**Background**

A builder of packaging machines needs a small brushless servo motor with a holding brake and a multi-turn encoder, for feed, cutting and lifting axes. The motor is bolted to the machine's frame and run by an amplifier in a separate cabinet. The builder expects to use 5,000 a year.

**Goals**

- Give 0.55 N m at stall, 1.5 N m peak, 370 W output and 8000 rpm from a 460 V class drive.
- Turn smoothly at low speed, without marked cogging.
- Hold 3 N m whenever power fails, and release on 24 V DC.
- Know its position over at least 3,000 turns after a power cut, with no battery to replace.
- Carry a radial load of 24 kg at 1000 rpm or 12 kg at 8000 rpm, midway along the shaft end, for 20,000 hours.
- Warn the drive before the winding overheats.

**Constraints**

- Flange to IEC 60072 FF75: 70 mm square, pilot 60 j6 and 2.5 mm high, four holes on a 75 mm circle. The M5 mounting screws go in from the motor's side.
- Shaft end 11 j6, 22.7 mm long, with a 4 x 4 x 16 key and an M4 centre thread.
- Two cables with M23 x 1 plugs: one for power and brake, one for feedback. Both must be able to leave forward, sideways or rearward, set by hand at installation.
- At most 170 mm behind the mounting face, 125 mm high over the connectors without their plugs, and 2.2 kg.
- Air up to 40 °C, with packaging dust and occasional splashes. No fan, since it would stir up dust.
- The drive side is normally dry, but it must be possible to add a standard rotary shaft seal.

---

**What the shaft end asks for**

I start with the side load, because it fixes the bearings and the shaft. It acts 11.35 mm in front of the mounting face. With bearing centres 13.5 and 98 mm behind that face, the span is 84.5 mm and the overhang 24.85 mm. At 24 kg (235 N) the front bearing sees 235 × 109.35 / 84.5 = 304 N. The bending moment there is 235 × 24.85 = 5,840 N mm, or 34 MPa in the 12 mm journal. The circlip groove beside it, 11.5 mm at its floor, sees 31 MPa. Even tripled for the groove's notch that is 93 MPa, against some 250 that C45 endures in rotating bending.

The front bearing is a 6201, fixed by circlips and picked shims on both rings. The rear one is a 6000, which floats against a 60 N wave spring. At 8000 rpm and 12 kg, the front bearing's equivalent load is about 0.56 × 152 + 2 × 60 = 205 N. With a 6.8 kN rating that gives (6800 / 205)³ million turns, or 76,000 hours; 24 kg at 1000 rpm gives 186,000. Fatigue is therefore settled, and grease life is the real limit. I specify light-contact seals and a 160 °C grease, at the price of a bearing that isn't a stock item.

**The motor inside the 70 mm square**

A 60 mm stator leaves 5 mm of housing at the flats, and the corners stay free for screws. I choose twelve slots and eight poles, with one coil on each tooth. A 24-slot distributed winding would cross 45° at each coil end instead of 30°, and its heads would overlap, which costs length and copper.

The stack is 25.5 mm long, of 51 sheets. Stall torque over the 30 mm rotor asks for a shear stress of 0.55 / (2 × 18 cm³) = 15 kPa, reasonable without a fan. If a tooth carries 0.15 mWb, which is 1.5 T in its 4 mm width, four coils of 90 turns give about 0.46 N m per ampere. Stall then takes 1.2 A. At about 4 ohms a phase that is 3 × 1.2² × 4 = 17 W cold. With some saturation, peak torque takes 3.5 A and about 150 W, so it can only come in bursts. At 8000 rpm the winding makes 0.46 × 838 / √3 = 222 V between lines, well under the supply.

The 0.5 mm sheets are a compromise. At 533 Hz, thinner ones would lose less, but 0.35 mm would need 73 of them. Even at 51, that is 255,000 sheets a year, so they come from a progressive die.

Straight magnets would cog every 15°. I split them into two rows, 7.5° apart, so that the first harmonic cancels. A moulded cage sets both rows, and a 0.25 mm glass band holds them. Each 2.2 g magnet pulls outward with about 21 N at full speed, which puts 8 MPa into the band, where glass banding takes hundreds. The rotor core is pressed on the shaft 0.011 to 0.030 mm tight. At the loose end that is about 48 MPa of pressure and, at a friction of 0.12, some 50 N m of grip, so the core needs no key.

With no fan, heat has to leave through metal. The winding is potted in epoxy, and an extruded 6063 housing is shrunk over the stack. A nominal stack is 0.09 mm tight cold and 0.02 mm at 125 °C. The smallest one in the largest bore is only 0.011 mm tight cold and comes loose when warm. A 3 mm dowel and the resin then hold it. This stays open: the gap also hinders the heat, so before release the stacks' diameter must be held closer, by grinding or sorting.

The housing's front corners are scooped out for 41 mm, so that M5 screws can reach the flange from behind.

**Getting past the brake**

A spring-applied brake has a loose friction disc on its hub, which can rattle and drag at 8000 rpm. I buy a permanent-magnet brake, whose armature hangs on a flat spring without play. It is rated at 4.5 N m. At that torque the hub's key sees 750 N on about 9 mm², or 83 MPa, and the output key 39 MPa.

One long tube for the whole body would put the armature 41 mm down a bore, with the rear bearing's wall as a separate insert. I divide the body into flange, stator housing, brake housing, middle housing and cover. The brake hub then ends level with its housing's open rear, where the 0.2 mm gap can be gauged. The armature lies behind the poles, so thrust into the motor opens the gap. Whether the magnet still closes it with the front bearing's play added has to be worked out before release.

The phase and thermal-switch leads must pass this brake. Loose wires could touch the turning hub and would have to be fished through the next housing. I carry them in rigid moulded guards, potted in at the foot and ending in keyed sockets. The middle housing slides over these, and silicone grommets close its windows against brake dust.

**The rear end and the cables**

The middle housing holds the rear bearing, a wire chamber and the connectors' seats. I buy an optical encoder with a geared turn counter, since a counter kept alive by a battery is ruled out. Its cone is drawn into the shaft by one screw. Bolting its body down as well would set it against the shaft's run-out, so a thin slotted plate stops it turning and gives in the other directions.

The connectors are bought M23 elbows that swivel 180°, 27.5 mm apart. Slack bows of wire run up into them. A thermal switch on the winding head opens at 140 °C and signals through the feedback cable.

The flange, brake housing, middle housing and cover are A380 die castings, because they need cored pockets, bosses and wire ports. Their joints, seats, threads and some of their holes are machined. Outsides taper 0.5°, the flange's 1°, and most cores 1.5°, but the middle housing's top stays level for the connectors. Three spigots carry O-rings of 1.5 mm cord, squeezed to 1.15 mm. The cover's 1 mm gasket sits in a 0.8 mm rebate, so metal contact sets its squeeze.

**Putting it together**

The stator is wound, dropped into its hot housing and potted. The rotor is built, balanced, magnetised and fitted with the front flange, then guided in on a fixture that resists the magnets' pull. Brake body, hub and rear bearing follow from behind. Four long M4 screws clamp the middle and brake housings to the stator housing. Connectors wired on the bench are screwed on and plugged in, then the encoder and cover go on. For service, four M3 screws open the cover, and the encoder comes off without disturbing the bearings.

**Against the brief**

- Torque and output: 0.55 N m, 1.5 N m and 370 W (0.44 N m at 8000 rpm) are supported by the sums above, but to be tested. I estimate the winding at up to 105 °C at rated output in 40 °C air. That still needs a sum with the iron loss and the brake coil's 12 W.
- Speed: 8000 rpm is met on voltage and band stress.
- Smooth running: to be tested.
- Holding: 4.5 N m against 3 by the brake's rating, but not yet shown. Pressed with 629 N at a mean radius of 17 mm, its faces need a friction of 0.28 for 3 N m, which the supplier must confirm, hot and worn. Release when hot and on a low 24 V supply is to be tested.
- Position: met, 4096 turns without a battery.
- Radial load: met for strength and bearing fatigue. Grease life over 20,000 hours is to be tested.
- Overheating signal: the switch opens at 140 °C, below the wire's 155 °C class. Whether it keeps up with a burst at peak torque is to be tested.
- Flange, shaft end, plug threads and screw access: met, with 70 mm square, pilot 60 j6 x 2.5 and holes on 75 mm; 11 j6 x 22.7 with a 4 x 4 x 16 key and M4; M23 x 1; and 18 mm scoops for 8.5 mm heads.
- Cable directions: forward and rearward are met for both elbows, 26.4 mm wide on 27.5 mm centres; the plugs' nuts have to fit that spacing too. Sideways is met for one cable at a time and missed for both together, because each elbow's back reaches 15.8 mm behind its swivel and 31.6 mm doesn't fit into 27.5. Swivels 31.6 mm apart would run the connectors' outer screws into the tie screws' holes. So before release one swivel must move 16 mm rearward, which puts them √(27.5² + 16²) = 31.8 mm apart and lets the backs pass by 0.2 mm, still to be checked against the tolerances. The middle housing has to be lengthened for it and the wire runs worked out again, but even a whole body 16 mm longer would measure 169.6 mm against the 170 allowed. The model doesn't have these changes yet: it still shows the swivels 27.5 mm apart and the middle housing at its shorter length.
- Size: met, 153.6 mm behind the face against 170 and 111.2 mm high against 125. An elbow turned rearward ends at 143.5 mm, inside the length.
- Mass: met, 1.9 kg against 2.2; even 16 mm more of solid aluminium would add only 0.21.
- Dust and splashes: every housing joint is sealed, to be tested. The shaft has only its bearing's seals as delivered.
- Optional shaft seal: met for size, the 24 mm recess and 12 mm land take a 12 x 24 x 7. At 8000 rpm its lip runs at 5 m/s, so the land must be hardened, which isn't in the model yet.

design.py (build123d, millimetres) builds the pieces and their assembly, and ends with product, the parts list, where each made piece names the folder of its shop programs. Its other words: bodies: what moves as one, the first standing still; joins: how the copies of a body hold; joints: a tree, each at 0 in the pose drawn; after: joints that move first; holds_by: the pair that keeps a setting, or hand, or load; flexible: thin and springy; cables: drawn only; order: each copy with the way it comes from, and how far; show: about six seconds of the product at work; stands: false if it is held, hung or bolted down; mounted: what a wall, door or bench holds; flexes: a piece that bends as the hinge; part_of: the larger machine; in_place: wound, tied or threaded where it sits; yearly: how many are made in a year; spec: the ratings, loads, sizes and flows of such a product; drives: what moves each axis; tools: tool points with their payload; tolerances: datums, sizes and fits that matter, by piece. Part 1 of 3:

FILE: design.py
"""Brushless servo motor, 70 mm frame, 0.55 N m, 8000 rpm, with holding brake and multi-turn encoder.

Motor pieces have Z rearward along the shaft, Y toward the connectors and X toward the power side.
Connector pieces have Z up their swivel and the mouth toward -Y. Stations count from the mounting face.
"""
from functools import cache
from math import copysign, cos, prod, radians, sin, tan

from build123d import *


# ---- Body
FRAME, CORNER_R, EDGE_BREAK = 70, 6, 0.3
FLANGE_T, STATOR_HOUSING_L, BRAKE_HOUSING_L, MIDDLE_L, BODY_L = 9, 56, 24.7, 35.3, 153.6
BRAKE_HOUSING_AT = FLANGE_T + STATOR_HOUSING_L
MIDDLE_AT = BRAKE_HOUSING_AT + BRAKE_HOUSING_L
MIDDLE_END = MIDDLE_AT + MIDDLE_L
COVER_AT, COVER_L = MIDDLE_END, BODY_L - MIDDLE_END
DRAFT, CORE_DRAFT = 0.5, 1.5  # the four die castings taper outside and inside
STOCK, CAST_FILLET, LEAD_IN = 0.5, 1, 0.4  # machining stock, root radius and lead-in chamfer

# ---- Spigots and their O-rings
FRONT_SPIGOT_D, FRONT_SPIGOT_BORE, SPIGOT_D, SPIGOT_BORE = 59, 54, 64, 59
SPIGOT_L, SPIGOT_PLAY, RECESS_DEPTH = 5.5, 0.06, 5.8
SEAL_CORD, SEAL_GROOVE_W, SEAL_GROOVE_DEPTH, SEAL_LAND = 1.5, 2, 1.15, 1.9
SEAL_LEAD_L, SEAL_LEAD_ANGLE = 1.8, 20  # ISO 3601-2 lead-in; its mouth is 0.6 larger than the fitted ring
FLANGE_SEAL_BORE, HOUSING_SEAL_BORE, SEAL_STRETCH = 56, 61, 0.35
SEAL_AT = SEAL_LAND + SEAL_GROOVE_W / 2

# ---- Front flange: IEC 60072 FF75, pilot 60 j6; the recess takes a 12 x 24 x 7 shaft seal
PILOT_D, PILOT_H, MOUNT_PCD, MOUNT_D, SEAL_RECESS_D = 60, 2.5, 75, 5.8, 24
PILOT_LIMITS = [-0.007, 0.012]
FLANGE_SCREW_PCD, FLANGE_SCREW_ANGLE, FLANGE_CBORE_D, FLANGE_CBORE_DEPTH = 70, 30, 7.8, 4.6
FLANGE_SCREW_L, FLANGE_TAP_DEPTH = 12, 10
FRONT_BOSS_D, FRONT_BOSS_END, FLANGE_POCKET_AT, FLANGE_RIBS, RIB_T = 38.5, 21.5, 1, 6, 2.5
RIM_CORE_R, RIM_CORE_W, RIM_CORE_ANGLE, RIM_CORE_SPAN, RIM_FLOOR = 33.3, 3.8, 64, 12, 2.5
M3_CLEAR, M4_CLEAR = 3.4, 4.5

# ---- Stator housing
TIE_PCD, RELIEF_R, RELIEF_END = 84, 9, 50
FLUTE_W, FLUTE_DEPTH, FLUTE_OFFSET, FLUTE_R = 7, 2.4, 11.4, 1.5
STATOR_SEAT_D = 59.91  # shrunk over the stack at 160 C; still 0.02 tight at 125 C
STATOR_KEY_R, STATOR_KEYWAY_W = 29.8, 3.1  # a dowel that lies half in the stack and half in the housing

# ---- Brake housing, middle housing and cover, inside
POCKET_WALL, POCKET_RING_D, POCKET_R, POCKET_FLOOR = 1.8, 67.5, 1.5, 3.5
TIE_SCREW_L, TIE_CBORE_D, TIE_CBORE_DEPTH, TIE_CORE_D, TIE_BOSS_D = 65, 7.4, 4.3, 7, 11
PARTITION_END, BRAKE_SEAT_D = 2, 49  # the brake housing's front wall carries the brake and shuts it off from the winding
MIDDLE_WALL, WEB_FRONT, WEB_END, REAR_BOSS_D, REAR_BOSS_END, REAR_BOSS_BORE = 3, 1, 3.5, 31, 16.8, 20
WINDOW_PLAY, GROMMET_T, GROMMET_LAP, GROMMET_GRIP = 0.35, 2.5, 1.8, 0.15
RIB_W, KEEL_W, KEEL_Y, KEEL_SLOT_W, PAD_W = 6.5, 12.5, 27, 3.4, 57
POST_PCD, POST_D, POST_TAP_DEPTH, EARTH_POST, EARTH_TOP, LUG_ANGLE = 48, 6.5, 6.5, (10, -25.5), 19.5, 80
COVER_WALL, COVER_END_T, COVER_EDGE_R, COVER_SCREW_X, COVER_SCREW_Y, COVER_BOSS_D = 3, 2, 1.5, 19.5, 30, 9.8
COVER_SEAT, COVER_CBORE_D, COVER_SCREW_L, COVER_TAP_DEPTH = 6.5, 6, 12, 6.5
DOWEL_Y, DOWEL_D, DOWEL_L, DOWEL_IN, DOWEL_FIT, DOWEL_HOLE_D, BLIND_RIB_W = 14, 3, 8, 5, 0.02, 3.1, 3.5
GASKET_T, GASKET_INSET, GASKET_PLAY, REBATE_DEPTH, COVER_RIM = 1, COVER_WALL - 0.1, 0.2, 0.8, 0.7
PLATE_W, PLATE_H, PLATE_T = 44, 30, 0.2

# ---- Bearings (bore, outside, width) and their rings
FRONT_BEARING, FRONT_BEARING_AT = (12, 32, 10), 8.5
REAR_BEARING, REAR_BEARING_AT, REAR_SEAT_D = (10, 26, 8), 94, 26.02  # the outer ring floats
WAVE_SPRING_H, WAVE_SPRING_FREE, WAVE_SPRING_T, WAVE_SPRING_BORE = 1.5, 2.2, 0.35, 20
REAR_SEAT_DEPTH = REAR_BEARING_AT + REAR_BEARING[2] + WAVE_SPRING_H - MIDDLE_AT
SHAFT_RING_GROOVE_D, SHAFT_RING_BORE, SHAFT_RING_T = 11.5, 11, 1  # DIN 471 for 12, with its free bore: it springs onto the groove
BORE_RING_GROOVE_D, BORE_RING_T, RING_PLAY = 33.7, 1.2, 0.1  # DIN 472 for 32
BEARING_SHIM_T, BORE_SHIM_BORE, SHAFT_SHIM_D = 0.3, 22, 18  # DIN 988, picked to leave the front bearing's rings no end float
FRONT_BEARING_END = FRONT_BEARING_AT + FRONT_BEARING[2]
BORE_RING_AT, SHAFT_RING_AT = FRONT_BEARING_END + BEARING_SHIM_T, FRONT_BEARING_AT - BEARING_SHIM_T - SHAFT_RING_T

# ---- Stator: 12 slots, one coil of 90 turns a tooth
SLOTS, SHEETS, SHEET_T, STACK_AT = 12, 51, 0.5, 28.5
STATOR_D, STATOR_BORE, TOOTH_W, TIP_X, YOKE_X, SLOT_MOUTH, SLOT_R = 60, 31, 4, 16.6, 26, 2, 0.5
STATOR_LIMITS = [-0.06, 0.022]  # the sheets' outside, for the shrink fit
PEG_PCD, PEG_HOLE_D, PEG_D, PEG_L = 55.5, 1.7, 1.4, 2  # the play takes up the moulding's scatter; the slot liners centre it
PEG_ANGLES, KEY_NOTCH_ANGLES = (60, 180, 300), (0, 120, 240)  # one hole and one notch behind a tooth of each phase
STACK_L, SLOT_PITCH = SHEETS * SHEET_T, 360 / SLOTS
STACK_END = STACK_AT + STACK_L
STATOR_KEY_AT = STACK_END - DOWEL_L
INSULATOR_D, INSULATOR_BORE, INSULATOR_T, RIM_T, RIM_H, TAB_H = 57, 31.4, 1.2, 1.4, 7.4, 4.2
SADDLE_H, SADDLE_R, PIN_BLOCK_W, PIN_BLOCK_H, RIM_GAP = 2.8, 0.8, 6.8, 5.4, 8
LUG_ANGLES, BOARD_LUG_W, BOARD_NOTCH_W, BOARD_NOTCH_R = (45, 165, 255), 2, 2.2, 26  # uneven, so that the board fits one way only
LINER_T, LINER_LIP, LINER_OVERHANG, WEDGE_FROM = 0.25, 1.9, 2, 2.5
LINER_L, WOUND_L = STACK_L + 2 * LINER_OVERHANG, STACK_L + 2 * SADDLE_H
COIL_FROM, COIL_TO, NEEDLE_GAP, WIRE_D, WRAP_H = 17.1, 25.5, 1, 0.4, 1.2
PIN_X, PIN_Y, PIN_D, PIN_L, PIN_IN, PIN_FIT = 27.1, 2.2, 0.8, 7, 3.4, 0.01
PIN_STAR_D, PIN_STAR_W, PIN_STAR_AT, PIN_STAR_L = 0.89, 0.2, 0.8, 2  # four swaged wings that cut into the moulded hole
BOARD_AT, BOARD_T, BOARD_BORE, PIN_HOLE_D, LEAD_HOLE_D = STACK_END + RIM_H, 1, 44.8, 1, 1.1
BOARD_END, PAD_X, TONGUE_X, TONGUE_W = BOARD_AT + BOARD_T, 20, 18.4, 12
SWITCH_D, SWITCH_T, SWITCH_R, SWITCH_CAP_T = 9, 4, 17.5, 0.4
# The resin buries the board, the pins and the leads' joints, 1.1 deep at least.
POTTING_FROM, POTTING_TO, POTTING_NECK_D, POTTING_REAR_BORE = 19.3, 64.2, 58, 24
BOSS_RELIEF_D, BOSS_RELIEF_END, POTTING_STEP = 40.6, 22, 58
MOUND_FROM, MOUND_TO, MOUND_SIDE, MOUND_R, MOUND_TOP = 17.5, 28.6, 1.1, 3, 66.6

# ---- Lead guards, sockets and plugs between the motor and its receptacles: (angle, ways, pitch, key)
PHASE_LINK, SWITCH_LINK, BRAKE_LINK = LINKS = (330, 3, 4.2, 1), (225, 2, 2.5, 1), (270, 2, 2.5, -1)
LINK_R, LINK_T, LINK_CORNER, GUARD_WALL, GUARD_ARCH_H = 26.4, 4, 1.6, 0.85, 3.8
SOCKET_AT, SOCKET_L, SOCKET_TAIL, NOSE_W, NOSE_L, LINK_PLUG_L, CONTACT_D, CONTACT_PIN_D = 86, 10, 3, 2, 4, 7, 1.4, 0.7
SOCKET_END = SOCKET_AT + SOCKET_L
CONTACT_STOP, CONTACT_MOUTH_D, CONTACT_GRIP = 0.5, 0.9, 0.02  # the lip on which a contact seats, and its chamber's grip

# ---- Shaft: IEC 60072 end 11 j6 with a DIN 6885 key
SHAFT_D, SHAFT_OUT, SEAL_LAND_D, UNDERCUT_D, UNDERCUT_W = 11, 22.7, 11.98, 10.5, 1.6
SHAFT_LIMITS = [-0.003, 0.008]
KEY_W, KEY_L, KEYWAY_DEPTH, KEY_ANGLE, END_TAP_DEPTH = 4, 16, 2.5, -17, 10
KEYWAY_W = 3.98  # within both N9 and P9, so that the keys sit tight
END_SINK_D = 4.8
JOURNAL_FIT, PRESS_FIT = 0.01, 0.03  # interference under the bearings and the rotor core
COLLAR_D, CORE_BORE, NECK_D, HUB_SEAT_D, SHAFT_END = 17, 15, 14, 11.98, 110
TAPER_D, TAPER_L, TAPER, TAPER_DEPTH, TAPER_TAP_DEPTH = 7.5, 6, 1 / 3, 6.6, 13.5  # the encoder's 1:3 cone

# ---- Rotor: 8 poles in two rows, offset against cogging
POLES, CORE_D, MAGNET_T, MAGNET_ARC, MAGNET_SKEW, GLUE_LINE, BAND_D = 8, 24.5, 2.5, 40, 7.5, 0.03, 30
BALANCE_D, BALANCE_T = 29, 2.5
CAGE_T, CAGE_BORE, CAGE_D, FINGER_L, FINGER_PLAY = 1, 24.7, 29.2, 8, 0.4  # the play is in degrees
CAGE_FLATS, CAGE_ANGLE = 28.2, (MAGNET_ARC + MAGNET_SKEW) / 2  # across the flats, which lie midway between fingers
CORE_AT, CORE_L, ROW_L = STACK_AT - CAGE_T / 2, STACK_L + CAGE_T, STACK_L / 2
CORE_SEAT_FROM, CORE_SEAT_TO = CORE_AT - BALANCE_T, CORE_AT + CORE_L + BALANCE_T

# The magnet pulls with 700 N, and with 110 N across the open gap. The coil's 410 ampere-turns drive its flux through the bypass.
# The armature lies behind the poles: the gap is gauged from the open rear, and thrust into the motor opens it.
BRAKE_D, BRAKE_BORE, BRAKE_L, BRAKE_BACK_T, BRAKE_PILOT_D, BRAKE_PILOT_L, PILOT_PLAY = 48, 21, 17, 3.5, 24, 2, 0.04
INNER_POLE_D, POLE_FACE_BORE, POLE_RELIEF, OUTER_POLE_BORE, POLE_LIP_T, POLE_LIP_BORE = 30, 24.6, 0.6, 42.5, 2.5, 31
BRAKE_MAGNET_BORE, BRAKE_MAGNET_T, BYPASS_D, BYPASS_GAP = 35, 1.5, 34.6, 0.3
BRAKE_SCREW_PCD, BRAKE_SCREW_ANGLE, BRAKE_SCREW_L, SUNK_HEAD_D = 41, 30, 6, 6.72
ARMATURE_D, ARMATURE_BORE, ARMATURE_T, STOP_D, BRAKE_GAP = 47, 21, 3.5, 30.4, 0.2
BRAKE_SPRING_T, BRAKE_SPRING_W, BRAKE_PRELOAD, RIVET_PCD = 0.5, 7, 0.1, 38  # bent 0.1 (24 N) released and 0.3 (71 N) applied
HUB_FLANGE_D, HUB_FLANGE_T, HUB_D, HUB_L, HUB_KEY_L, SHIM_T = 45, 2, 19, 14, 10, 0.5
BRAKE_AT = BRAKE_HOUSING_AT + PARTITION_END
ARMATURE_AT = BRAKE_AT + BRAKE_L
HUB_FACE_AT = ARMATURE_AT + ARMATURE_T + BRAKE_GAP
HUB_AT = HUB_FACE_AT + HUB_FLANGE_T - HUB_L
BRAKE_SPRING_LIFT = BRAKE_GAP + BRAKE_PRELOAD
BRAKE_SPRING_AT = HUB_FACE_AT - BRAKE_SPRING_T - BRAKE_SPRING_LIFT
BOBBIN_T, BOBBIN_SHORT, COIL_EXIT_AT, COIL_EXIT_W, COIL_EXIT_H = 0.4, 0.3, 9.5, 4.5, 1.6
HUB_RING_AT = HUB_AT + HUB_L + SHIM_T

# ---- Encoder and its torque arm
ENCODER_AT, ENCODER_D, ENCODER_L, ENCODER_FLANGE_T, ENCODER_SHAFT_D, ENCODER_HOLE_PCD = 115, 36, 31, 8, 8, 28
DISC_AT, SENSOR_AT, COUNTER_AT, ENCODER_BOARD_T, ENCODER_SCREW_AT, PILLAR_PCD = 11, 14, 22, 1.2, 13, 30
PLUG_ANGLE, PLUG_AT, PLUG_PITCH, PLUG_R = 122, 25.4, 1.25, 20.5
ARM_T, ARM_BORE, ARM_PAD_D, ARM_SMALL_HOLE, ARM_SPACER_T = 0.3, 11, 6, 2.9, 0.5
ARM_LEG_W, ARM_SLOT_W, ARM_POST_SLOT_L, ARM_ENCODER_SLOT_L, ARM_R = 1, 4, 21, 24, 0.6
ARM_AT = ENCODER_AT - ARM_SPACER_T - ARM_T
POST_TOP = ARM_AT - MIDDLE_AT

# ---- M23 x 1 rotatable right-angle receptacles
SWIVEL_AT, SWIVEL_X, ELBOW_H, ELBOW_D, MOUTH_Y, HOOD_Y, BACK_Y = 103.3, 13.75, 28, 26.4, -40.2, -21.5, 15.8
BASE_W, BASE_H, BASE_FOOT_T, BASE_HOLES, COLLAR_TOP, NECK_R = 25.7, 10.5, 2, 19.8, 13, 12.6
THREAD_D, THREAD_L, BARREL_BORE, FLAT_AT, FLAT_ANGLES = 23, 13, 20.6, 10.7, (38, 142, 270)
HOOD_ROWS = [(HOOD_Y, 13.2, 5.5, 1.2), (-3, 12.9, 6, 0.8), (BACK_Y + 0.5, 11, 5.6, 0.3)]
HOOD_FLUTES, HOOD_FLUTE_R, HOOD_FLUTE_DEPTH = [(24, 9.5), (37, 9), (49, 8), (59, 3)], 1, 0.4  # angle, and the y at which each ends
BASE_LUG_FROM, BASE_LUG_L, BASE_LUG_W = -7.3, 3, 2
SOCKET_D, SOCKET_NECK_D, WIRE_BORE, CHAMBER_D, PORT_D, BASE_TAP_DEPTH = 22, 17.4, 15, 21, 19.5, 5
INSERT_D, INSERT_FLOOR_Y, INSERT_END_Y, HOOD_SCREW_Y = 18, -29.2, -14, 12.4
SHROUD_L, EARTH_SPRING_AT, EARTH_SPRING_W, EARTH_SPRING_T = 2.5, 20, 4, 0.3
POWER_PINS = {"A": (-5.9, -0.4), "B": (-2.8, 5), "C": (2.8, 5), "D": (5.9, -0.4)}
BRAKE_PINS = {"F": (0, 0.1), "G": (0, -3.4)}
SPARE_PINS = {"E": (-3.4, -4.6), "H": (3.4, -4.6), "L": (0, -6.8)}
SIGNAL_OUTER_R, SIGNAL_INNER_R, SIGNAL_USED = 6.5, 3.4, (1, 2, 3, 4, 5, 6, 11, 12, 13, 14)

# ---- Leads
PHASE_WIRE_D, CONTROL_WIRE_D, SIGNAL_WIRE_D, ELBOW_BEND, LEAD_BEND = 1.4, 1.2, 0.8, 7, 4.2
LEAD_FLAT_AT = BOARD_END + PHASE_WIRE_D / 2 + 0.05
PLUG_BEND, BUNDLE_L = 5, 8
BUNDLE_AT = SOCKET_END + LINK_PLUG_L + PLUG_BEND
POWER_BUNDLE, SENSOR_BUNDLE = [11.4 + k * PHASE_WIRE_D for k in range(5)], [-17 + k * CONTROL_WIRE_D for k in range(2)]
PHASE_CROSSING = {"A": (15, 16, 105.5, (0.4, 1, -0.3)), "C": (17, 18, 110, (-0.4, 1, 0))}  # x, y, station and heading beyond the sleeve

TAP_DRILL_OF = {2.5: 2.05, 3: 2.5, 4: 3.3}
PITCH_OF = {2.5: 0.45, 3: 0.5, 4: 0.7}
ON_FACE = (Align.CENTER, Align.CENTER, Align.MIN)


def polar(r, angle):
    return r * cos(radians(angle)), r * sin(radians(angle))


def circle_of(pcd, count, first=0):
    return [polar(pcd / 2, first + k * 360 / count) for k in range(count)]


def lean(depth, angle=CORE_DRAFT):
    return depth * tan(radians(angle))


SEAL_LEAD = lean(SEAL_LEAD_L, SEAL_LEAD_ANGLE)
MOUNT_HOLES = circle_of(MOUNT_PCD, 4, 45)
FLANGE_SCREWS = circle_of(FLANGE_SCREW_PCD, 4, FLANGE_SCREW_ANGLE)
TIE_SCREWS = circle_of(TIE_PCD, 4, 45)
BRAKE_SCREWS = circle_of(BRAKE_SCREW_PCD, 3, BRAKE_SCREW_ANGLE)
PEGS = [polar(PEG_PCD / 2, angle) for angle in PEG_ANGLES]
POSTS = circle_of(POST_PCD, 2)
ENCODER_HOLES = circle_of(ENCODER_HOLE_PCD, 2, 90)
DOWELS = [(side * COVER_SCREW_Y, DOWEL_Y) for side in (1, -1)]
COVER_SCREWS = [(i * COVER_SCREW_X, j * COVER_SCREW_Y) for i, j in ((1, 1), (-1, 1), (-1, -1), (1, -1))]
BASE_SCREWS = [(i * BASE_HOLES / 2, j * BASE_HOLES / 2) for i, j in ((1, 1), (-1, 1), (-1, -1), (1, -1))]
PORTS = [(side * SWIVEL_X, SWIVEL_AT - MIDDLE_AT) for side in (1, -1)]
PORT_SCREWS = [(x + u, z + v) for x, z in PORTS for u, v in BASE_SCREWS]
SIGNAL_PINS = dict(enumerate(
    [polar(SIGNAL_OUTER_R, 74 - k * 360 / 11) for k in range(11)]
    + [polar(SIGNAL_INNER_R, 54 - k * 72) for k in range(5)] + [(0, 0)], 1))


# ---------------------------------------------------------------- shared sketches and features

def outline(corners, plane=Plane.XY):
    """A closed sketch through corners (u, v), or (u, v, radius) where one is rounded."""
    with BuildSketch(plane) as sketch:
        Polygon(*[corner[:2] for corner in corners], align=None)
        for u, v, radius in (corner for corner in corners if len(corner) == 3):
            fillet(sketch.vertices().sort_by_distance((u, v, 0))[0], radius)
    return sketch.sketch


def section(*corners):
    """The half section (radius, z) of a round piece."""
    return outline(corners, Plane.XZ)


def ring_section(bore, outside, start, end, edge=0):
    a, b = bore / 2, outside / 2
    if not edge:
        return section((a, start), (b, start), (b, end), (a, end))
    return section((a + edge, start), (b - edge, start), (b, start + edge), (b, end - edge),
                   (b - edge, end), (a + edge, end), (a, end - edge), (a, start + edge))


def spigot(d, root, way):
    """A spigot's outside, from its root over the O-ring groove to its chamfered tip."""
    r, floor, back = (d - SPIGOT_PLAY) / 2, d / 2 - SEAL_GROOVE_DEPTH, SEAL_LAND + SEAL_GROOVE_W
    steps = [(r, 0), (r, SEAL_LAND), (floor, SEAL_LAND), (floor, back), (r, back), (r, SPIGOT_L - LEAD_IN), (r - LEAD_IN, SPIGOT_L)]
    return [(radius, root + way * z) for radius, z in steps]


def recess(face, way):
    """The bore that takes a spigot, from the O-ring's lead-in to its floor."""
    r = SPIGOT_D / 2
    return [(r + SEAL_LEAD, face), (r, face + way * SEAL_LEAD_L), (r, face + way * RECESS_DEPTH)]


def drafted(sketch, start, end, angle, end_r=0):
    """A prism on each face of the sketch, from z = start to end, that narrows by its draft and may be rounded there."""
    prisms = []
    for face in sketch.faces():
        with BuildPart() as prism:
            extrude(face.moved(Pos(0, 0, start)), amount=abs(end - start), dir=(0, 0, end - start))
            sides = [side for side in prism.faces() if abs(side.normal_at().Z) < 0.5]
            draft(sides, Plane(origin=(0, 0, start), z_dir=(0, 0, end - start)), angle)
            if end_r:
                fillet(outer_edges(prism.part, end), end_r)
        prisms.append(prism.solid())
    return Part(prisms)


def drill_past(d):
    return 3 * PITCH_OF[d]


def tapped_hole(d, depth):
    """A blind thread from z = 0 downward, with its tap drill running on to a point."""
    r, floor = TAP_DRILL_OF[d] / 2, -depth - drill_past(d)
    with BuildPart() as hole:
        revolve(section((0, 0), (d / 2, 0), (d / 2, -depth), (r, -depth), (r, floor), (0, floor - r * tan(radians(20)))), Axis.Z)
    return hole.part


def arc_slot(radius, middle, span, width):
    with BuildSketch() as slot:
        with BuildLine(mode=Mode.PRIVATE) as arc:
            CenterArc((0, 0), radius, middle - span / 2, span)
        SlotArc(arc.wire(), width)
    return slot.sketch


def ways(link):
    """Where each way of a link lies across it."""
    _, count, pitch, _ = link
    return [(k - (count - 1) / 2) * pitch for k in range(count)]


def link_outline(link, grow=0):
    """The section of a lead guard and its socket, on the X axis."""
    with BuildSketch() as across:
        with Locations((LINK_R, 0)):
            RectangleRounded(LINK_T + 2 * grow, 2 * ways(link)[-1] + LINK_T + 2 * grow, LINK_CORNER + grow)
    return across.sketch


def mound_outline(link, grow=0):
    """The resin round the foot of a lead guard, in its place."""
    with BuildSketch() as mound:
        with PolarLocations((MOUND_FROM + MOUND_TO) / 2, 1, link[0]):
            RectangleRounded(MOUND_TO - MOUND_FROM + 2 * grow, 2 * (ways(link)[-1] + MOUND_SIDE + grow) + LINK_T, MOUND_R + grow)
    return mound.sketch


def frame_square(inset=0):
    with BuildSketch() as square:
        RectangleRounded(FRAME - 2 * inset, FRAME - 2 * inset, CORNER_R - inset)
    return square.sketch


def corner_pockets():
    """The cored hollows between a round bore and the four corners."""
    with BuildSketch() as pockets:
        add(frame_square(POCKET_WALL))
        Circle(POCKET_RING_D / 2, mode=Mode.SUBTRACT)
        fillet([v for v in pockets.vertices() if min(abs(v.X), abs(v.Y)) < FRAME / 2 - CORNER_R - 1], POCKET_R)
    return pockets.sketch


def hollow(wall, ribs):
    """The room inside a square wall, less the corner bosses and the ribs (x, y, width) that stand in from its nearest side."""
    with BuildSketch() as room:
        Rectangle(FRAME - 2 * wall, FRAME - 2 * wall)
        for x, y, width in [(x, y, TIE_BOSS_D) for x, y in TIE_SCREWS] + ribs:
            root = (copysign(FRAME / 2, x), y) if abs(x) > abs(y) + 1 else (x, copysign(FRAME / 2, y))
            SlotCenterPoint(root, (x, y), width, mode=Mode.SUBTRACT)
        with GridLocations(TIE_SCREWS[0][0] + COVER_SCREW_X, FRAME, 2, 2):
            Rectangle(TIE_SCREWS[0][0] - COVER_SCREW_X, FRAME - 2 * COVER_SCREW_Y + RIB_W, mode=Mode.SUBTRACT)
        offset(amount=-2, kind=Kind.INTERSECTION)
        offset(amount=2)
    return room.sketch


def outer_edges(part, z):
    return part.faces().filter_by(Plane.XY).filter_by_position(Axis.Z, z - 0.01, z + 0.01).sort_by(SortBy.AREA)[-1].outer_wire().edges()


# ---------------------------------------------------------------- housings

@cache
def rim_cores():
    with BuildSketch() as hollows:
        with PolarLocations(0, 4):
            add(arc_slot(RIM_CORE_R, RIM_CORE_ANGLE, RIM_CORE_SPAN, RIM_CORE_W))
    return drafted(hollows.sketch, FLANGE_T + STOCK, RIM_FLOOR, 2 * CORE_DRAFT, 0.8)


@cache
def flange_casting():
    front, back, tip, end = -STOCK, FLANGE_T + STOCK, FLANGE_T + SPIGOT_L + STOCK, FRONT_BOSS_END
    pilot, seat, boss = PILOT_D / 2 + STOCK, FRONT_BEARING[1] / 2 - STOCK, FRONT_BOSS_D / 2
    mouth, wall, step = SEAL_RECESS_D / 2 - STOCK, FRONT_SPIGOT_BORE / 2, FRONT_BEARING_AT + STOCK
    with BuildPart() as casting:
        add(drafted(frame_square(), back, front, 2 * DRAFT))
        Cylinder(wall + 1, 4 * FLANGE_T, mode=Mode.SUBTRACT)
        revolve(section((mouth, -PILOT_H - STOCK), (pilot, -PILOT_H - STOCK), (pilot + 0.1, front), (pilot + 0.1, back),
                        (FRONT_SPIGOT_D / 2 + STOCK + 0.1, back), (FRONT_SPIGOT_D / 2 + STOCK, tip), (wall, tip),
                        (wall - lean(tip - FLANGE_POCKET_AT), FLANGE_POCKET_AT, CAST_FILLET),
                        (boss + lean(end - FLANGE_POCKET_AT), FLANGE_POCKET_AT, CAST_FILLET), (boss, end), (seat + 0.1, end),
                        (seat + 0.1 - lean(end - step), step), (mouth - lean(step + PILOT_H), step)), Axis.Z)
        with BuildSketch() as rib:
            with Locations(((boss + wall) / 2, 0)):
                Rectangle(wall - boss + 2, RIB_T)
        with PolarLocations(0, FLANGE_RIBS):
            add(drafted(rib.sketch, FLANGE_POCKET_AT - 1, FLANGE_T - 1, CORE_DRAFT))
        # The thick rim is cored from behind, and all its holes are cast small.
        add(rim_cores(), mode=Mode.SUBTRACT)
        for places, d, depth in ((MOUNT_HOLES, MOUNT_D, back), (FLANGE_SCREWS, M4_CLEAR, back),
                                 (FLANGE_SCREWS, FLANGE_CBORE_D, FLANGE_CBORE_DEPTH - STOCK)):
            with Locations(*[(x, y, front) for x, y in places]):
                Cone(d / 2 - 0.2, d / 2 - 0.2 - lean(depth - front), depth - front, align=ON_FACE, mode=Mode.SUBTRACT)
    return casting.part


FLANGE_FRONT = [(SEAL_RECESS_D / 2 + EDGE_BREAK, -PILOT_H), (PILOT_D / 2 - LEAD_IN, -PILOT_H), (PILOT_D / 2, LEAD_IN - PILOT_H), (PILOT_D / 2, 0)]
FLANGE_SEAT = [(FRONT_BEARING[1] / 2 + LEAD_IN, FRONT_BOSS_END), (FRONT_BEARING[1] / 2, FRONT_BOSS_END - LEAD_IN),
               (FRONT_BEARING[1] / 2, FRONT_BEARING_AT), (SEAL_RECESS_D / 2, FRONT_BEARING_AT)]


def make_front_flange():
    with BuildPart() as flange:
        add(flange_casting())
        revolve(section(*FLANGE_FRONT, (FRAME, 0), (FRAME, FLANGE_T), *spigot(FRONT_SPIGOT_D, FLANGE_T, 1),
                        (FRONT_SPIGOT_BORE / 2 - 2, FLANGE_T + SPIGOT_L), (FRONT_SPIGOT_BORE / 2 - 2, FRONT_BOSS_END + 1),
                        (FLANGE_SEAT[0][0] + 1, FRONT_BOSS_END + 1), *FLANGE_SEAT[1:], (SEAL_RECESS_D / 2, EDGE_BREAK - PILOT_H)),
                Axis.Z, mode=Mode.INTERSECT)
        revolve(ring_section(SEAL_RECESS_D, BORE_RING_GROOVE_D, BORE_RING_AT - RING_PLAY, BORE_RING_AT + BORE_RING_T), Axis.Z, mode=Mode.SUBTRACT)
        with Locations(*MOUNT_HOLES):
            Hole(MOUNT_D / 2)
        with Locations(*[Location((x, y, 0), (180, 0, 0)) for x, y in FLANGE_SCREWS]):
            CounterBoreHole(M4_CLEAR / 2, FLANGE_CBORE_D / 2, FLANGE_CBORE_DEPTH)
    return flange.part


def flute_corners(side, row):
    """One vee groove in a flank of the stator housing."""
    y = row * FLUTE_OFFSET
    return [(side * FRAME / 2, y - FLUTE_W / 2), (side * (FRAME / 2 - FLUTE_DEPTH), y, FLUTE_R), (side * FRAME / 2, y + FLUTE_W / 2)]


STATOR_BORES = [*recess(STATOR_HOUSING_L, -1), (STATOR_SEAT_D / 2 + LEAD_IN, STATOR_HOUSING_L - RECESS_DEPTH),
                (STATOR_SEAT_D / 2, STATOR_HOUSING_L - RECESS_DEPTH - LEAD_IN), (STATOR_SEAT_D / 2, STACK_AT - FLANGE_T),
                (FRONT_SPIGOT_D / 2, STACK_AT - FLANGE_T), (FRONT_SPIGOT_D / 2, SEAL_LEAD_L), (FRONT_SPIGOT_D / 2 + SEAL_LEAD, 0)]
STATOR_KEYWAY_FLOOR = STATOR_KEY_AT - FLANGE_T - 0.5


def make_stator_housing():
    with BuildPart() as housing:
        extrude(frame_square(), amount=STATOR_HOUSING_L)
        chamfer(housing.edges().filter_by(Axis.Z, reverse=True), EDGE_BREAK)
        for side in (1, -1):
            for row in (1, -1):
                extrude(outline(flute_corners(side, row)), amount=STATOR_HOUSING_L, dir=(0, 0, 1), mode=Mode.SUBTRACT)
        revolve(section((0, 0), (0, STATOR_HOUSING_L), *STATOR_BORES), Axis.Z, mode=Mode.SUBTRACT)
        with BuildSketch(Plane.XY.offset(STATOR_KEYWAY_FLOOR)):
            SlotCenterPoint((STATOR_KEY_R - 1, 0), (STATOR_KEY_R, 0), STATOR_KEYWAY_W)
        extrude(amount=STATOR_HOUSING_L, mode=Mode.SUBTRACT)
        with Locations(*TIE_SCREWS):
            Cylinder(RELIEF_R, RELIEF_END - FLANGE_T, align=ON_FACE, mode=Mode.SUBTRACT)
            Hole(4 / 2)
        with Locations(*[Location((x, y, 0), (180, 0, 0)) for x, y in FLANGE_SCREWS]):
            add(tapped_hole(4, FLANGE_TAP_DEPTH), mode=Mode.SUBTRACT)
    return housing.part


def cast_spigot(root, way, bore):
    """The ring from which a spigot is turned."""
    r, tip = SPIGOT_D / 2 + STOCK, root + way * (SPIGOT_L + STOCK)
    return section((bore / 2, tip), (r, tip), (r + 0.1, root + way * STOCK), (bore / 2 - lean(SPIGOT_L), root + way * STOCK))


def sunk_hole():
    """The cast seat of a countersunk M3, from z = 0 upward."""
    mouth, r = SUNK_HEAD_D / 2, M3_CLEAR / 2
    with BuildPart() as hole:
        revolve(section((0, 0), (mouth, 0), (r, mouth - r), (r + lean(4), mouth - r + 4), (0, mouth - r + 4)), Axis.Z)
    return hole.part


@cache
def brake_housing_casting():
    front, back, r = -STOCK, BRAKE_HOUSING_L + STOCK, SPIGOT_D / 2 - STOCK
    pad, floor, bore, seat = PARTITION_END + STOCK, PARTITION_END - 0.2, BRAKE_PILOT_D / 2 - STOCK, BRAKE_SEAT_D / 2
    with BuildPart() as casting:
        add(drafted(frame_square(), front, back, DRAFT))
        revolve(cast_spigot(0, -1, SPIGOT_BORE), Axis.Z)
        revolve(section((0, front), (bore, front), (bore + lean(pad - front), pad), (seat, pad), (seat + pad - floor, floor),
                        (r - lean(back - floor), floor, CAST_FILLET), (r, back), (0, back)), Axis.Z, mode=Mode.SUBTRACT)
        add(drafted(corner_pockets(), back, POCKET_FLOOR, CORE_DRAFT, 0.6), mode=Mode.SUBTRACT)
        with Locations(*[(x, y, front) for x, y in TIE_SCREWS]):
            Cone(M4_CLEAR / 2, M4_CLEAR / 2 + lean(2 * POCKET_FLOOR), 2 * POCKET_FLOOR, align=ON_FACE, mode=Mode.SUBTRACT)
        with Locations(*[(x, y, front) for x, y in BRAKE_SCREWS]):
            add(sunk_hole(), mode=Mode.SUBTRACT)
        # The stator's two lead guards pass through the partition.
        for link in (PHASE_LINK, SWITCH_LINK):
            add(drafted(mound_outline(link, WINDOW_PLAY), pad, front, CORE_DRAFT), mode=Mode.SUBTRACT)
    return casting.part


BRAKE_SEAT = [(BRAKE_SEAT_D / 2 + 1, PARTITION_END), (BRAKE_PILOT_D / 2 + EDGE_BREAK, PARTITION_END),
              (BRAKE_PILOT_D / 2, PARTITION_END - EDGE_BREAK), (BRAKE_PILOT_D / 2, -2 * STOCK)]


def make_brake_housing():
    with BuildPart() as housing:
        add(brake_housing_casting())
        revolve(section((0, -SPIGOT_L), *spigot(SPIGOT_D, 0, -1)[::-1], (FRAME, 0), (FRAME, BRAKE_HOUSING_L),
                        *recess(BRAKE_HOUSING_L, -1), (0, BRAKE_HOUSING_L - RECESS_DEPTH)), Axis.Z, mode=Mode.INTERSECT)
        revolve(section((0, PARTITION_END + 1), (BRAKE_SEAT[0][0], PARTITION_END + 1), *BRAKE_SEAT, (0, -2 * STOCK)), Axis.Z, mode=Mode.SUBTRACT)
    return housing.part


def port_core():
    """The wire port under one connector, from z = 0 down into the chamber."""
    depth = FRAME / 2 - KEEL_Y + 3
    with BuildPart() as core:
        revolve(section((0, 1), (PORT_D / 2 + lean(1), 1), (PORT_D / 2 - lean(depth), -depth), (0, -depth)), Axis.Z)
    return core.part


def on_top(places):
    return [Location((x, FRAME / 2, z), (-90, 0, 0)) for x, z in places]


@cache
def middle_chamber():
    """The wire chamber, cored from the rear down to the web."""
    with BuildSketch() as room:
        add(hollow(MIDDLE_WALL, [(x, y, RIB_W) for x, y in COVER_SCREWS + DOWELS]))
        # Twin ribs under the top take the connectors' inner screws.
        for side in (1, -1):
            width = (KEEL_W - KEEL_SLOT_W) / 2
            x = side * (KEEL_SLOT_W + width) / 2
            SlotCenterPoint((x, FRAME / 2), (x, KEEL_Y + width / 2), width, mode=Mode.SUBTRACT)
    return drafted(room.sketch, MIDDLE_L + STOCK, WEB_END, CORE_DRAFT, 0.6)


@cache
def middle_casting():
    front, back, head = -STOCK, MIDDLE_L + STOCK, MIDDLE_L - TIE_CBORE_DEPTH
    taper, boss, seat = lean(back - front, DRAFT), REAR_BOSS_D / 2, REAR_SEAT_D / 2 - STOCK + 0.1
    floor, foot = REAR_SEAT_DEPTH - STOCK, boss + lean(REAR_BOSS_END - WEB_END)
    neck = SPIGOT_BORE / 2 - lean(SPIGOT_L)
    with BuildPart() as casting:
        # The top stays level for the connectors; flanks and underside have draft.
        with BuildSketch(Plane.XY.offset(front)):
            with Locations((0, taper / 2)):
                RectangleRounded(FRAME - 2 * taper, FRAME - taper, CORNER_R)
        with BuildSketch(Plane.XY.offset(back)):
            add(frame_square())
        loft(ruled=True)
        with Locations((0, FRAME / 2, front)):
            Box(PAD_W, 2 * STOCK, back - front, align=ON_FACE)
        revolve(cast_spigot(0, -1, SPIGOT_BORE), Axis.Z)
        revolve(section((0, front), (neck, front), (neck - lean(WEB_FRONT - front), WEB_FRONT), (0, WEB_FRONT)), Axis.Z, mode=Mode.SUBTRACT)
        add(middle_chamber(), mode=Mode.SUBTRACT)
        # The bearing's boss, and its seat from the front
        revolve(section((0, WEB_FRONT), (foot + 1.2, WEB_FRONT), (foot + 1.2, WEB_END), (foot, WEB_END, CAST_FILLET),
                        (boss, REAR_BOSS_END), (0, REAR_BOSS_END)), Axis.Z)
        revolve(section((0, REAR_BOSS_END), (REAR_BOSS_BORE / 2 + lean(REAR_BOSS_END - floor), REAR_BOSS_END), (REAR_BOSS_BORE / 2, floor),
                        (seat - lean(floor), floor), (seat, front), (0, front)), Axis.Z, mode=Mode.SUBTRACT)
        # Two posts for the torque arm and one for the earth screw, each tied to its nearest wall
        for (x, y), top, angle in ((POSTS[0], POST_TOP, 0), (POSTS[1], POST_TOP, 180), (EARTH_POST, EARTH_TOP, 270)):
            with BuildSketch() as post:
                with Locations((x, y)):
                    Circle(POST_D / 2 + lean(top))
            add(drafted(post.sketch, WEB_END - 1, top + STOCK, CORE_DRAFT))
            with BuildSketch() as tie:
                with Locations(Location((x, y), angle)):
                    Rectangle((FRAME - MIDDLE_WALL) / 2 - max(abs(x), abs(y)), RIB_T + lean(top), align=(Align.MIN, Align.CENTER))
            add(drafted(tie.sketch, WEB_END - 1, top - 2, CORE_DRAFT))
        # A window in the web for each socket
        for link in LINKS:
            add(drafted(link_outline(link, WINDOW_PLAY).rotate(Axis.Z, link[0]), WEB_END, front, CORE_DRAFT), mode=Mode.SUBTRACT)
        # The tie screws' holes: cored from the front, with a seat for the head behind
        with BuildPart(mode=Mode.PRIVATE) as cores:
            revolve(section((0, front), (TIE_CORE_D / 2, front), (TIE_CORE_D / 2 - lean(head - POCKET_FLOOR), head - POCKET_FLOOR),
                            (M4_CLEAR / 2, head - POCKET_FLOOR), (M4_CLEAR / 2 + lean(POCKET_FLOOR), head), (TIE_CBORE_D / 2, head),
                            (TIE_CBORE_D / 2 + lean(back - head), back), (0, back)), Axis.Z)
        with Locations(*TIE_SCREWS):
            add(cores.part, mode=Mode.SUBTRACT)
        with Locations(*on_top(PORTS)):
            add(port_core(), mode=Mode.SUBTRACT)
    return casting.part


MIDDLE_BORES = [(REAR_SEAT_D / 2 + LEAD_IN, WEB_FRONT), (REAR_SEAT_D / 2, WEB_FRONT + LEAD_IN),
                (REAR_SEAT_D / 2, REAR_SEAT_DEPTH), (REAR_BOSS_BORE / 2 - 1, REAR_SEAT_DEPTH)]


def make_middle_housing():
    with BuildPart() as housing:
        add(middle_casting())
        revolve(section(*spigot(SPIGOT_D, 0, -1)[::-1], (FRAME, 0), (FRAME, MIDDLE_L), (MIDDLE_BORES[-1][0], MIDDLE_L),
                        *MIDDLE_BORES[::-1], (MIDDLE_BORES[0][0] + 1, WEB_FRONT - 1), (MIDDLE_BORES[0][0] + 1, -SPIGOT_L)), Axis.Z, mode=Mode.INTERSECT)
        split(bisect_by=Plane.ZX.offset(FRAME / 2), keep=Keep.BOTTOM)
        with Locations(*[(x, y, POST_TOP) for x, y in POSTS], (*EARTH_POST, EARTH_TOP)):
            Cylinder(5, 2 * STOCK, align=ON_FACE, mode=Mode.SUBTRACT)
            add(tapped_hole(3, POST_TAP_DEPTH), mode=Mode.SUBTRACT)
        with Locations(*[(x, y, MIDDLE_L) for x, y in COVER_SCREWS]):
            add(tapped_hole(3, COVER_TAP_DEPTH), mode=Mode.SUBTRACT)
        with Locations(*[(x, y, MIDDLE_L) for x, y in DOWELS]):
            Hole((DOWEL_D - DOWEL_FIT) / 2, DOWEL_IN + 1)
            Hole(2.8 / 2, DOWEL_IN + 1.6)
        with Locations(*on_top(PORT_SCREWS)):
            add(tapped_hole(2.5, BASE_TAP_DEPTH), mode=Mode.SUBTRACT)
    return housing.part


COVER_RIBS = [(x, y, COVER_BOSS_D) for x, y in COVER_SCREWS] + [(x, y, RIB_W + 0.5) for x, y in DOWELS]
BLIND_RIBS = [(-x, -y, BLIND_RIB_W) for x, y in DOWELS]  # they stand on the dowels if the cover is turned round


def make_cover_gasket():
    """Lies wholly between the walls of cover and middle housing."""
    with BuildPart() as gasket:
        with BuildSketch():
            add(frame_square(COVER_RIM + GASKET_PLAY))
            add(hollow(GASKET_INSET, COVER_RIBS), mode=Mode.SUBTRACT)
            with Locations(*COVER_SCREWS):
                Circle(M3_CLEAR / 2, mode=Mode.SUBTRACT)
            with Locations(*DOWELS):
                Circle(DOWEL_D / 2, mode=Mode.SUBTRACT)
        extrude(amount=GASKET_T)
    return gasket.part


@cache
def cover_casting():
    front, inside = -STOCK, COVER_L - COVER_END_T - 2 * PLATE_T
    with BuildPart() as casting:
        add(drafted(frame_square(), front, COVER_L, DRAFT, COVER_EDGE_R))
        add(drafted(hollow(COVER_WALL, COVER_RIBS + BLIND_RIBS), front, inside, CORE_DRAFT, CAST_FILLET), mode=Mode.SUBTRACT)
        with Locations(*[(x, y, front) for x, y in TIE_SCREWS]):
            Cone(TIE_CORE_D / 2, TIE_CORE_D / 2 - lean(inside - front), inside - front, align=ON_FACE, mode=Mode.SUBTRACT)
        with Locations(*[(x, y, COVER_SEAT) for x, y in COVER_SCREWS]):
            Cone(COVER_CBORE_D / 2, COVER_CBORE_D / 2 + lean(COVER_L - COVER_SEAT), COVER_L - COVER_SEAT, align=ON_FACE, mode=Mode.SUBTRACT)
        with Locations(*[(x, y, front) for x, y in COVER_SCREWS]):
            Cone(M3_CLEAR / 2 + lean(COVER_SEAT - front), M3_CLEAR / 2, COVER_SEAT - front, align=ON_FACE, mode=Mode.SUBTRACT)
        with BuildSketch(Plane.XY.offset(COVER_L)):
            RectangleRounded(PLATE_W + 1, PLATE_H + 1, 2.5)
        extrude(amount=-2 * PLATE_T, mode=Mode.SUBTRACT)
    return casting.part


def make_rear_cover():
    with BuildPart() as cover:
        add(cover_casting())
        split(bisect_by=Plane.XY)
        # The rim seats metal to metal, so the rebate sets the gasket's squeeze at a fifth.
        extrude(frame_square(COVER_RIM), amount=REBATE_DEPTH, mode=Mode.SUBTRACT)
        with Locations(*DOWELS):
            Cylinder(DOWEL_HOLE_D / 2, DOWEL_L - DOWEL_IN + 1, align=ON_FACE, mode=Mode.SUBTRACT)
    return cover.part


def make_rating_plate():
    with BuildPart() as plate:
        with BuildSketch():
            RectangleRounded(PLATE_W, PLATE_H, 2)
        extrude(amount=PLATE_T)
    return plate.part


# ---------------------------------------------------------------- stator

def beside_tooth(x, y):
    """A point beside a tooth, in the frame of the slot that follows it."""
    point = Vector(x, y).rotate(Axis.Z, -SLOT_PITCH / 2)
    return point.X, point.Y


def slot_walls(inset=0.0):
    """Tip, flank and yoke of both teeth round a slot that lies along X, drawn in by inset."""
    y, radius = TOOTH_W / 2 + inset, SLOT_R - inset
    half = [(*beside_tooth(TIP_X + inset, y), radius), (*beside_tooth(YOKE_X - inset, y), radius)]
    return [*half, ((YOKE_X - inset) / cos(radians(SLOT_PITCH / 2)), 0, radius), *[(u, -v, r) for u, v, r in half[::-1]]]


def slot_corners():
    lip, inside = (TIP_X - SLOT_MOUTH / 2 * sin(radians(SLOT_PITCH / 2))) / cos(radians(SLOT_PITCH / 2)), STATOR_BORE / 2 - 1
    return [(inside, -SLOT_MOUTH / 2), (lip, -SLOT_MOUTH / 2), *slot_walls(), (lip, SLOT_MOUTH / 2), (inside, SLOT_MOUTH / 2)]


def toothed_ring(outside, bore):
    with BuildSketch() as ring:
        Circle(outside / 2)
        Circle(bore / 2, mode=Mode.SUBTRACT)
        with PolarLocations(0, SLOTS, SLOT_PITCH / 2):
            add(outline(slot_corners()), mode=Mode.SUBTRACT)
    return ring.sketch


def make_lamination():
    with BuildPart() as lamination:
        extrude(toothed_ring(STATOR_D, STATOR_BORE), amount=SHEET_T)
        with Locations(*PEGS):
            Hole(PEG_HOLE_D / 2)
        with Locations(*[polar(STATOR_KEY_R, angle) for angle in KEY_NOTCH_ANGLES]):
            Hole(DOWEL_D / 2)
    return lamination.part


@cache
def make_slot_liner():
    """Stands out past both ends of the stack, and its lips past the tooth tips."""
    def wall(inset):
        u, v = beside_tooth(TIP_X + inset, TOOTH_W / 2 + LINER_LIP)
        return [(u, v), *slot_walls(inset), (u, -v)]

    with BuildPart() as liner:
        extrude(outline(wall(0) + wall(LINER_T)[::-1]), amount=LINER_L, dir=(0, 0, 1))
    return liner.part


@cache
def make_slot_wedge():
    """Shuts the slot's mouth between the liner's lips and the coils."""
    def wall(x):
        u, v = beside_tooth(x, WEDGE_FROM)
        return [(u, v), (x / cos(radians(SLOT_PITCH / 2)), 0), (u, -v)]

    with BuildPart() as wedge:
        extrude(outline(wall(TIP_X + LINER_T) + wall(COIL_FROM)[::-1]), amount=LINER_L, dir=(0, 0, 1))
    return wedge.part


PINS = [tuple(Vector(PIN_X, side * PIN_Y).rotate(Axis.Z, k * SLOT_PITCH))[:2] for k in range(SLOTS) for side in (1, -1)]

@cache
def make_end_insulator():
    """Both ends take the same moulding; only the rear one has pins in its blocks and the board on its rim."""
    rim, top, bore, half = INSULATOR_D / 2, RIM_H + BOARD_T, INSULATOR_BORE / 2, TOOTH_W / 2
    with BuildPart(mode=Mode.PRIVATE) as wall:
        revolve(section((rim - RIM_T, 0), (rim, 0), (rim - lean(top, DRAFT), top), (rim - RIM_T + lean(top, DRAFT), top), (rim - RIM_T, INSULATOR_T)), Axis.Z)
        with BuildSketch(Plane.XY.offset(RIM_H)):
            Circle(rim + 1)
            for angle in LUG_ANGLES:
                with PolarLocations(rim, 1, angle):
                    Rectangle(4 * RIM_T, BOARD_LUG_W, mode=Mode.SUBTRACT)
        extrude(amount=BOARD_T, mode=Mode.SUBTRACT)
        # The rim is low at each tooth, where the wire is wrapped round its pins and the resin gets through.
        gap = outline([(-RIM_GAP / 2, PIN_BLOCK_H), (RIM_GAP / 2, PIN_BLOCK_H), (RIM_GAP / 2 + 0.2, top), (-RIM_GAP / 2 - 0.2, top)], Plane.YZ)
        for k in range(SLOTS // 2):
            extrude(gap.rotate(Axis.Z, k * SLOT_PITCH), amount=INSULATOR_D, both=True, mode=Mode.SUBTRACT)
    with BuildPart(mode=Mode.PRIVATE) as tooth:
        saddle = [(-half, 0), (half, 0), (half, SADDLE_H, SADDLE_R), (-half, SADDLE_H, SADDLE_R)]
        extrude(outline(saddle, Plane.YZ.offset(TIP_X - 0.3)), amount=YOKE_X - TIP_X + 0.6, dir=(1, 0, 0))
        with BuildSketch(mode=Mode.PRIVATE) as block:
            with Locations((YOKE_X, 0)):
                Rectangle(rim - YOKE_X - RIM_T / 2, PIN_BLOCK_W, align=(Align.MIN, Align.CENTER))
        add(drafted(block.sketch, INSULATOR_T, PIN_BLOCK_H, DRAFT))
    with BuildPart() as insulator:
        extrude(toothed_ring(INSULATOR_D - RIM_T, INSULATOR_BORE), amount=INSULATOR_T)
        with BuildSketch(Plane.XY.offset(INSULATOR_T)):
            RegularPolygon(TIP_X, SLOTS, major_radius=False, rotation=SLOT_PITCH / 2)
            Circle(bore, mode=Mode.SUBTRACT)
            with PolarLocations(TIP_X, SLOTS, SLOT_PITCH / 2):
                Rectangle(4, SLOT_MOUTH, mode=Mode.SUBTRACT)
        extrude(amount=TAB_H - INSULATOR_T)
        Cone(bore, bore + lean(TAB_H, DRAFT), TAB_H, align=ON_FACE, mode=Mode.SUBTRACT)
        add(wall.part)
        with PolarLocations(0, SLOTS):
            add(tooth.part)
        with Locations(*[(x, y, PIN_BLOCK_H) for x, y in PINS]):
            Hole((PIN_D - PIN_FIT) / 2, PIN_IN)
        with Locations(*[(x, y, -PEG_L) for x, y in PEGS]):
            Cone(PEG_D / 2 - 0.1, PEG_D / 2, PEG_L, align=ON_FACE)
    return insulator.part


def make_terminal_pin():
    with BuildPart() as pin:
        Cylinder(PIN_D / 2, PIN_L, align=ON_FACE)
        with BuildSketch(Plane.XY.offset(PIN_STAR_AT)):
            with PolarLocations(PIN_D / 2, 4, 45):
                Rectangle(PIN_D / 2, PIN_STAR_W)
            Circle(PIN_STAR_D / 2, mode=Mode.INTERSECT)
        extrude(amount=PIN_STAR_L)
    return pin.part


@cache
def coil_outside():
    """The room of one tooth coil about the middle of the stack, with each of its ends wrapped three times round a pin."""
    core, wrap = TOOTH_W / 2 + LINER_T, STACK_L / 2 + PIN_BLOCK_H + WIRE_D / 2
    with BuildPart() as coil:
        for x in (COIL_FROM, COIL_TO):
            build = x * tan(radians(SLOT_PITCH / 2)) - NEEDLE_GAP / 2 - core
            with BuildSketch(Plane.YZ.offset(x)):
                RectangleRounded(2 * (core + build), WOUND_L + 2 * build, build + SADDLE_R)
        loft(ruled=True)
        with Locations((PIN_X, PIN_Y, wrap), (PIN_X, -PIN_Y, wrap)):
            Cylinder(PIN_D / 2 + WIRE_D, WRAP_H, align=ON_FACE)
            with Locations((0, 0, WIRE_D)):
                Box(PIN_X - COIL_TO + WIRE_D, WIRE_D, WIRE_D, align=(Align.MAX, Align.CENTER, Align.CENTER))
    return coil.part


def make_coil():
    with BuildPart() as coil:
        add(coil_outside())
        with BuildSketch(Plane.YZ):
            RectangleRounded(TOOTH_W + 2 * LINER_T, WOUND_L, SADDLE_R)
        extrude(amount=YOKE_X, mode=Mode.SUBTRACT)
        with Locations((PIN_X, PIN_Y), (PIN_X, -PIN_Y)):
            Hole(PIN_D / 2)
    return coil.part


def make_thermal_switch():
    with BuildPart() as switch:
        with Locations((SWITCH_R, 0, POTTING_TO - SWITCH_T / 2)):
            Cylinder(SWITCH_D / 2 - SWITCH_CAP_T, SWITCH_T - 2 * SWITCH_CAP_T)
    return switch.part


def lead_ways(link, start, d):
    """The room of a link's leads: outward over the board from x = start, and round a bend into their guard."""
    with BuildPart() as room:
        for y in ways(link):
            bend = Vector(LINK_R - LEAD_BEND, y, LEAD_FLAT_AT)
            end = bend + (LEAD_BEND, 0, LEAD_BEND)
            with BuildLine() as way:
                Line((start, y, LEAD_FLAT_AT), bend)
                TangentArc(bend, end, tangent=(1, 0, 0))
            with BuildSketch(Plane.YZ.offset(start)):
                with Locations((y, LEAD_FLAT_AT)):
                    Circle(d / 2)
            sweep(path=way.wire())
    return room.part


def make_switch_cap():
    """Encloses the switch and seals on the insulation of its leads."""
    with BuildPart() as cap:
        with Locations((SWITCH_R, 0, POTTING_TO - SWITCH_T / 2)):
            Cylinder(SWITCH_D / 2, SWITCH_T)
        add([make_thermal_switch(), lead_ways(SWITCH_LINK, SWITCH_R, CONTROL_WIRE_D)], mode=Mode.SUBTRACT)
    return cap.part


def board_outline():
    """A ring with a tongue for the phase leads and a notch for each lug."""
    with BuildSketch() as board:
        Circle(INSULATOR_D / 2)
        Circle(BOARD_BORE / 2, mode=Mode.SUBTRACT)
        with PolarLocations(TONGUE_X, 1, PHASE_LINK[0]):
            Rectangle(YOKE_X - TONGUE_X, TONGUE_W, align=(Align.MIN, Align.CENTER))
        fillet([v for v in board.vertices() if (Vector(v) - Vector(polar(PAD_X, PHASE_LINK[0]))).length < TONGUE_W / 2 + 1], 1)
        for angle in LUG_ANGLES:
            with PolarLocations(BOARD_NOTCH_R + 1.5 * BOARD_NOTCH_W, 1, angle):
                SlotOverall(3 * BOARD_NOTCH_W, BOARD_NOTCH_W, mode=Mode.SUBTRACT)
    return board.sketch


PHASE_PADS = [tuple(Vector(PAD_X, y).rotate(Axis.Z, PHASE_LINK[0]))[:2] for y in ways(PHASE_LINK)]


def make_connection_board():
    with BuildPart() as board:
        extrude(board_outline(), amount=BOARD_T)
        with Locations(*PINS):
            Hole(PIN_HOLE_D / 2)
        with Locations(*PHASE_PADS):
            Hole(LEAD_HOLE_D / 2)
    return board.part


GUARD_L = SOCKET_AT - BOARD_END


@cache
def lead_guard(link):
    """A closed tube that stands on the board, takes the leads in by its arch and carries them past the brake."""
    arch = 2 * ways(link)[-1] + PHASE_WIRE_D + 0.2
    with BuildPart() as guard:
        add(drafted(link_outline(link), GUARD_L, 0, DRAFT))
        add(drafted(link_outline(link, -GUARD_WALL), GUARD_L, GUARD_ARCH_H, DRAFT), mode=Mode.SUBTRACT)
        extrude(outline([(-arch / 2 - 0.1, 0), (arch / 2 + 0.1, 0), (arch / 2, GUARD_ARCH_H), (-arch / 2, GUARD_ARCH_H)], Plane.YZ),
                amount=FRAME, both=True, mode=Mode.SUBTRACT)
    return guard.part


def make_lead_guard():
    return lead_guard(PHASE_LINK)


def make_switch_lead_guard():
    return lead_guard(SWITCH_LINK)


LINER_PLACES = [Location((0, 0, STACK_AT - LINER_OVERHANG), (0, 0, (k + 0.5) * SLOT_PITCH)) for k in range(SLOTS)]
COIL_PLACES = [Location((0, 0, STACK_AT + STACK_L / 2), (0, 0, k * SLOT_PITCH)) for k in range(SLOTS)]
INSULATOR_PLACES = [Location((0, 0, STACK_AT), (180, 0, 0)), Location((0, 0, STACK_END))]
PIN_PLACES = [Location((x, y, STACK_END + PIN_BLOCK_H - PIN_IN)) for x, y in PINS]


def link_place(link, station=0):
    return Location((0, 0, station), (0, 0, link[0]))


def make_potting():
    """The resin that fills the slots and encases both winding heads, the board, the switch and the feet of the lead guards."""
    bore, front, seat, neck = INSULATOR_BORE / 2 - 0.1, FRONT_SPIGOT_D / 2, STATOR_SEAT_D / 2, POTTING_NECK_D / 2
    relief, floor, rear = BOSS_RELIEF_D / 2, BRAKE_HOUSING_AT - RECESS_DEPTH, POTTING_REAR_BORE / 2
    with BuildPart(mode=Mode.PRIVATE) as board:
        extrude(board_outline(), amount=BOARD_T)
    with BuildPart() as potting:
        revolve(section((bore, BOSS_RELIEF_END), (relief, BOSS_RELIEF_END), (relief, POTTING_FROM), (front, POTTING_FROM), (front, STACK_AT),
                        (seat, STACK_AT), (seat, floor), (neck, floor), (neck, POTTING_TO), (rear, POTTING_TO), (rear, POTTING_STEP),
                        (bore, POTTING_STEP)), Axis.Z)
        for link in (PHASE_LINK, SWITCH_LINK):
            extrude(mound_outline(link).moved(Pos(0, 0, POTTING_TO)), amount=MOUND_TOP - POTTING_TO, dir=(0, 0, 1))
        extrude(toothed_ring(STATOR_D + 1, STATOR_BORE).moved(Pos(0, 0, STACK_AT)), amount=STACK_L, mode=Mode.SUBTRACT)
        with Locations(link_place(SWITCH_LINK) * Pos(SWITCH_R, 0, POTTING_TO - SWITCH_T / 2)):
            Cylinder(SWITCH_D / 2, SWITCH_T, mode=Mode.SUBTRACT)
        for piece, places in (
                (make_slot_liner(), LINER_PLACES), (make_slot_wedge(), LINER_PLACES), (coil_outside(), COIL_PLACES),
                (make_end_insulator(), INSULATOR_PLACES), (make_terminal_pin(), PIN_PLACES), (board.part, [Pos(0, 0, BOARD_AT)]),
                (make_lead_guard(), [link_place(PHASE_LINK, BOARD_END)]), (make_switch_lead_guard(), [link_place(SWITCH_LINK, BOARD_END)]),
                (lead_ways(PHASE_LINK, PAD_X - PHASE_WIRE_D / 2, PHASE_WIRE_D), [link_place(PHASE_LINK)]),
                (lead_ways(SWITCH_LINK, SWITCH_R, CONTROL_WIRE_D), [link_place(SWITCH_LINK)])):
            with Locations(*places):
                add(piece, mode=Mode.SUBTRACT, clean=False)
    return potting.solids().sort_by(SortBy.VOLUME)[-1]
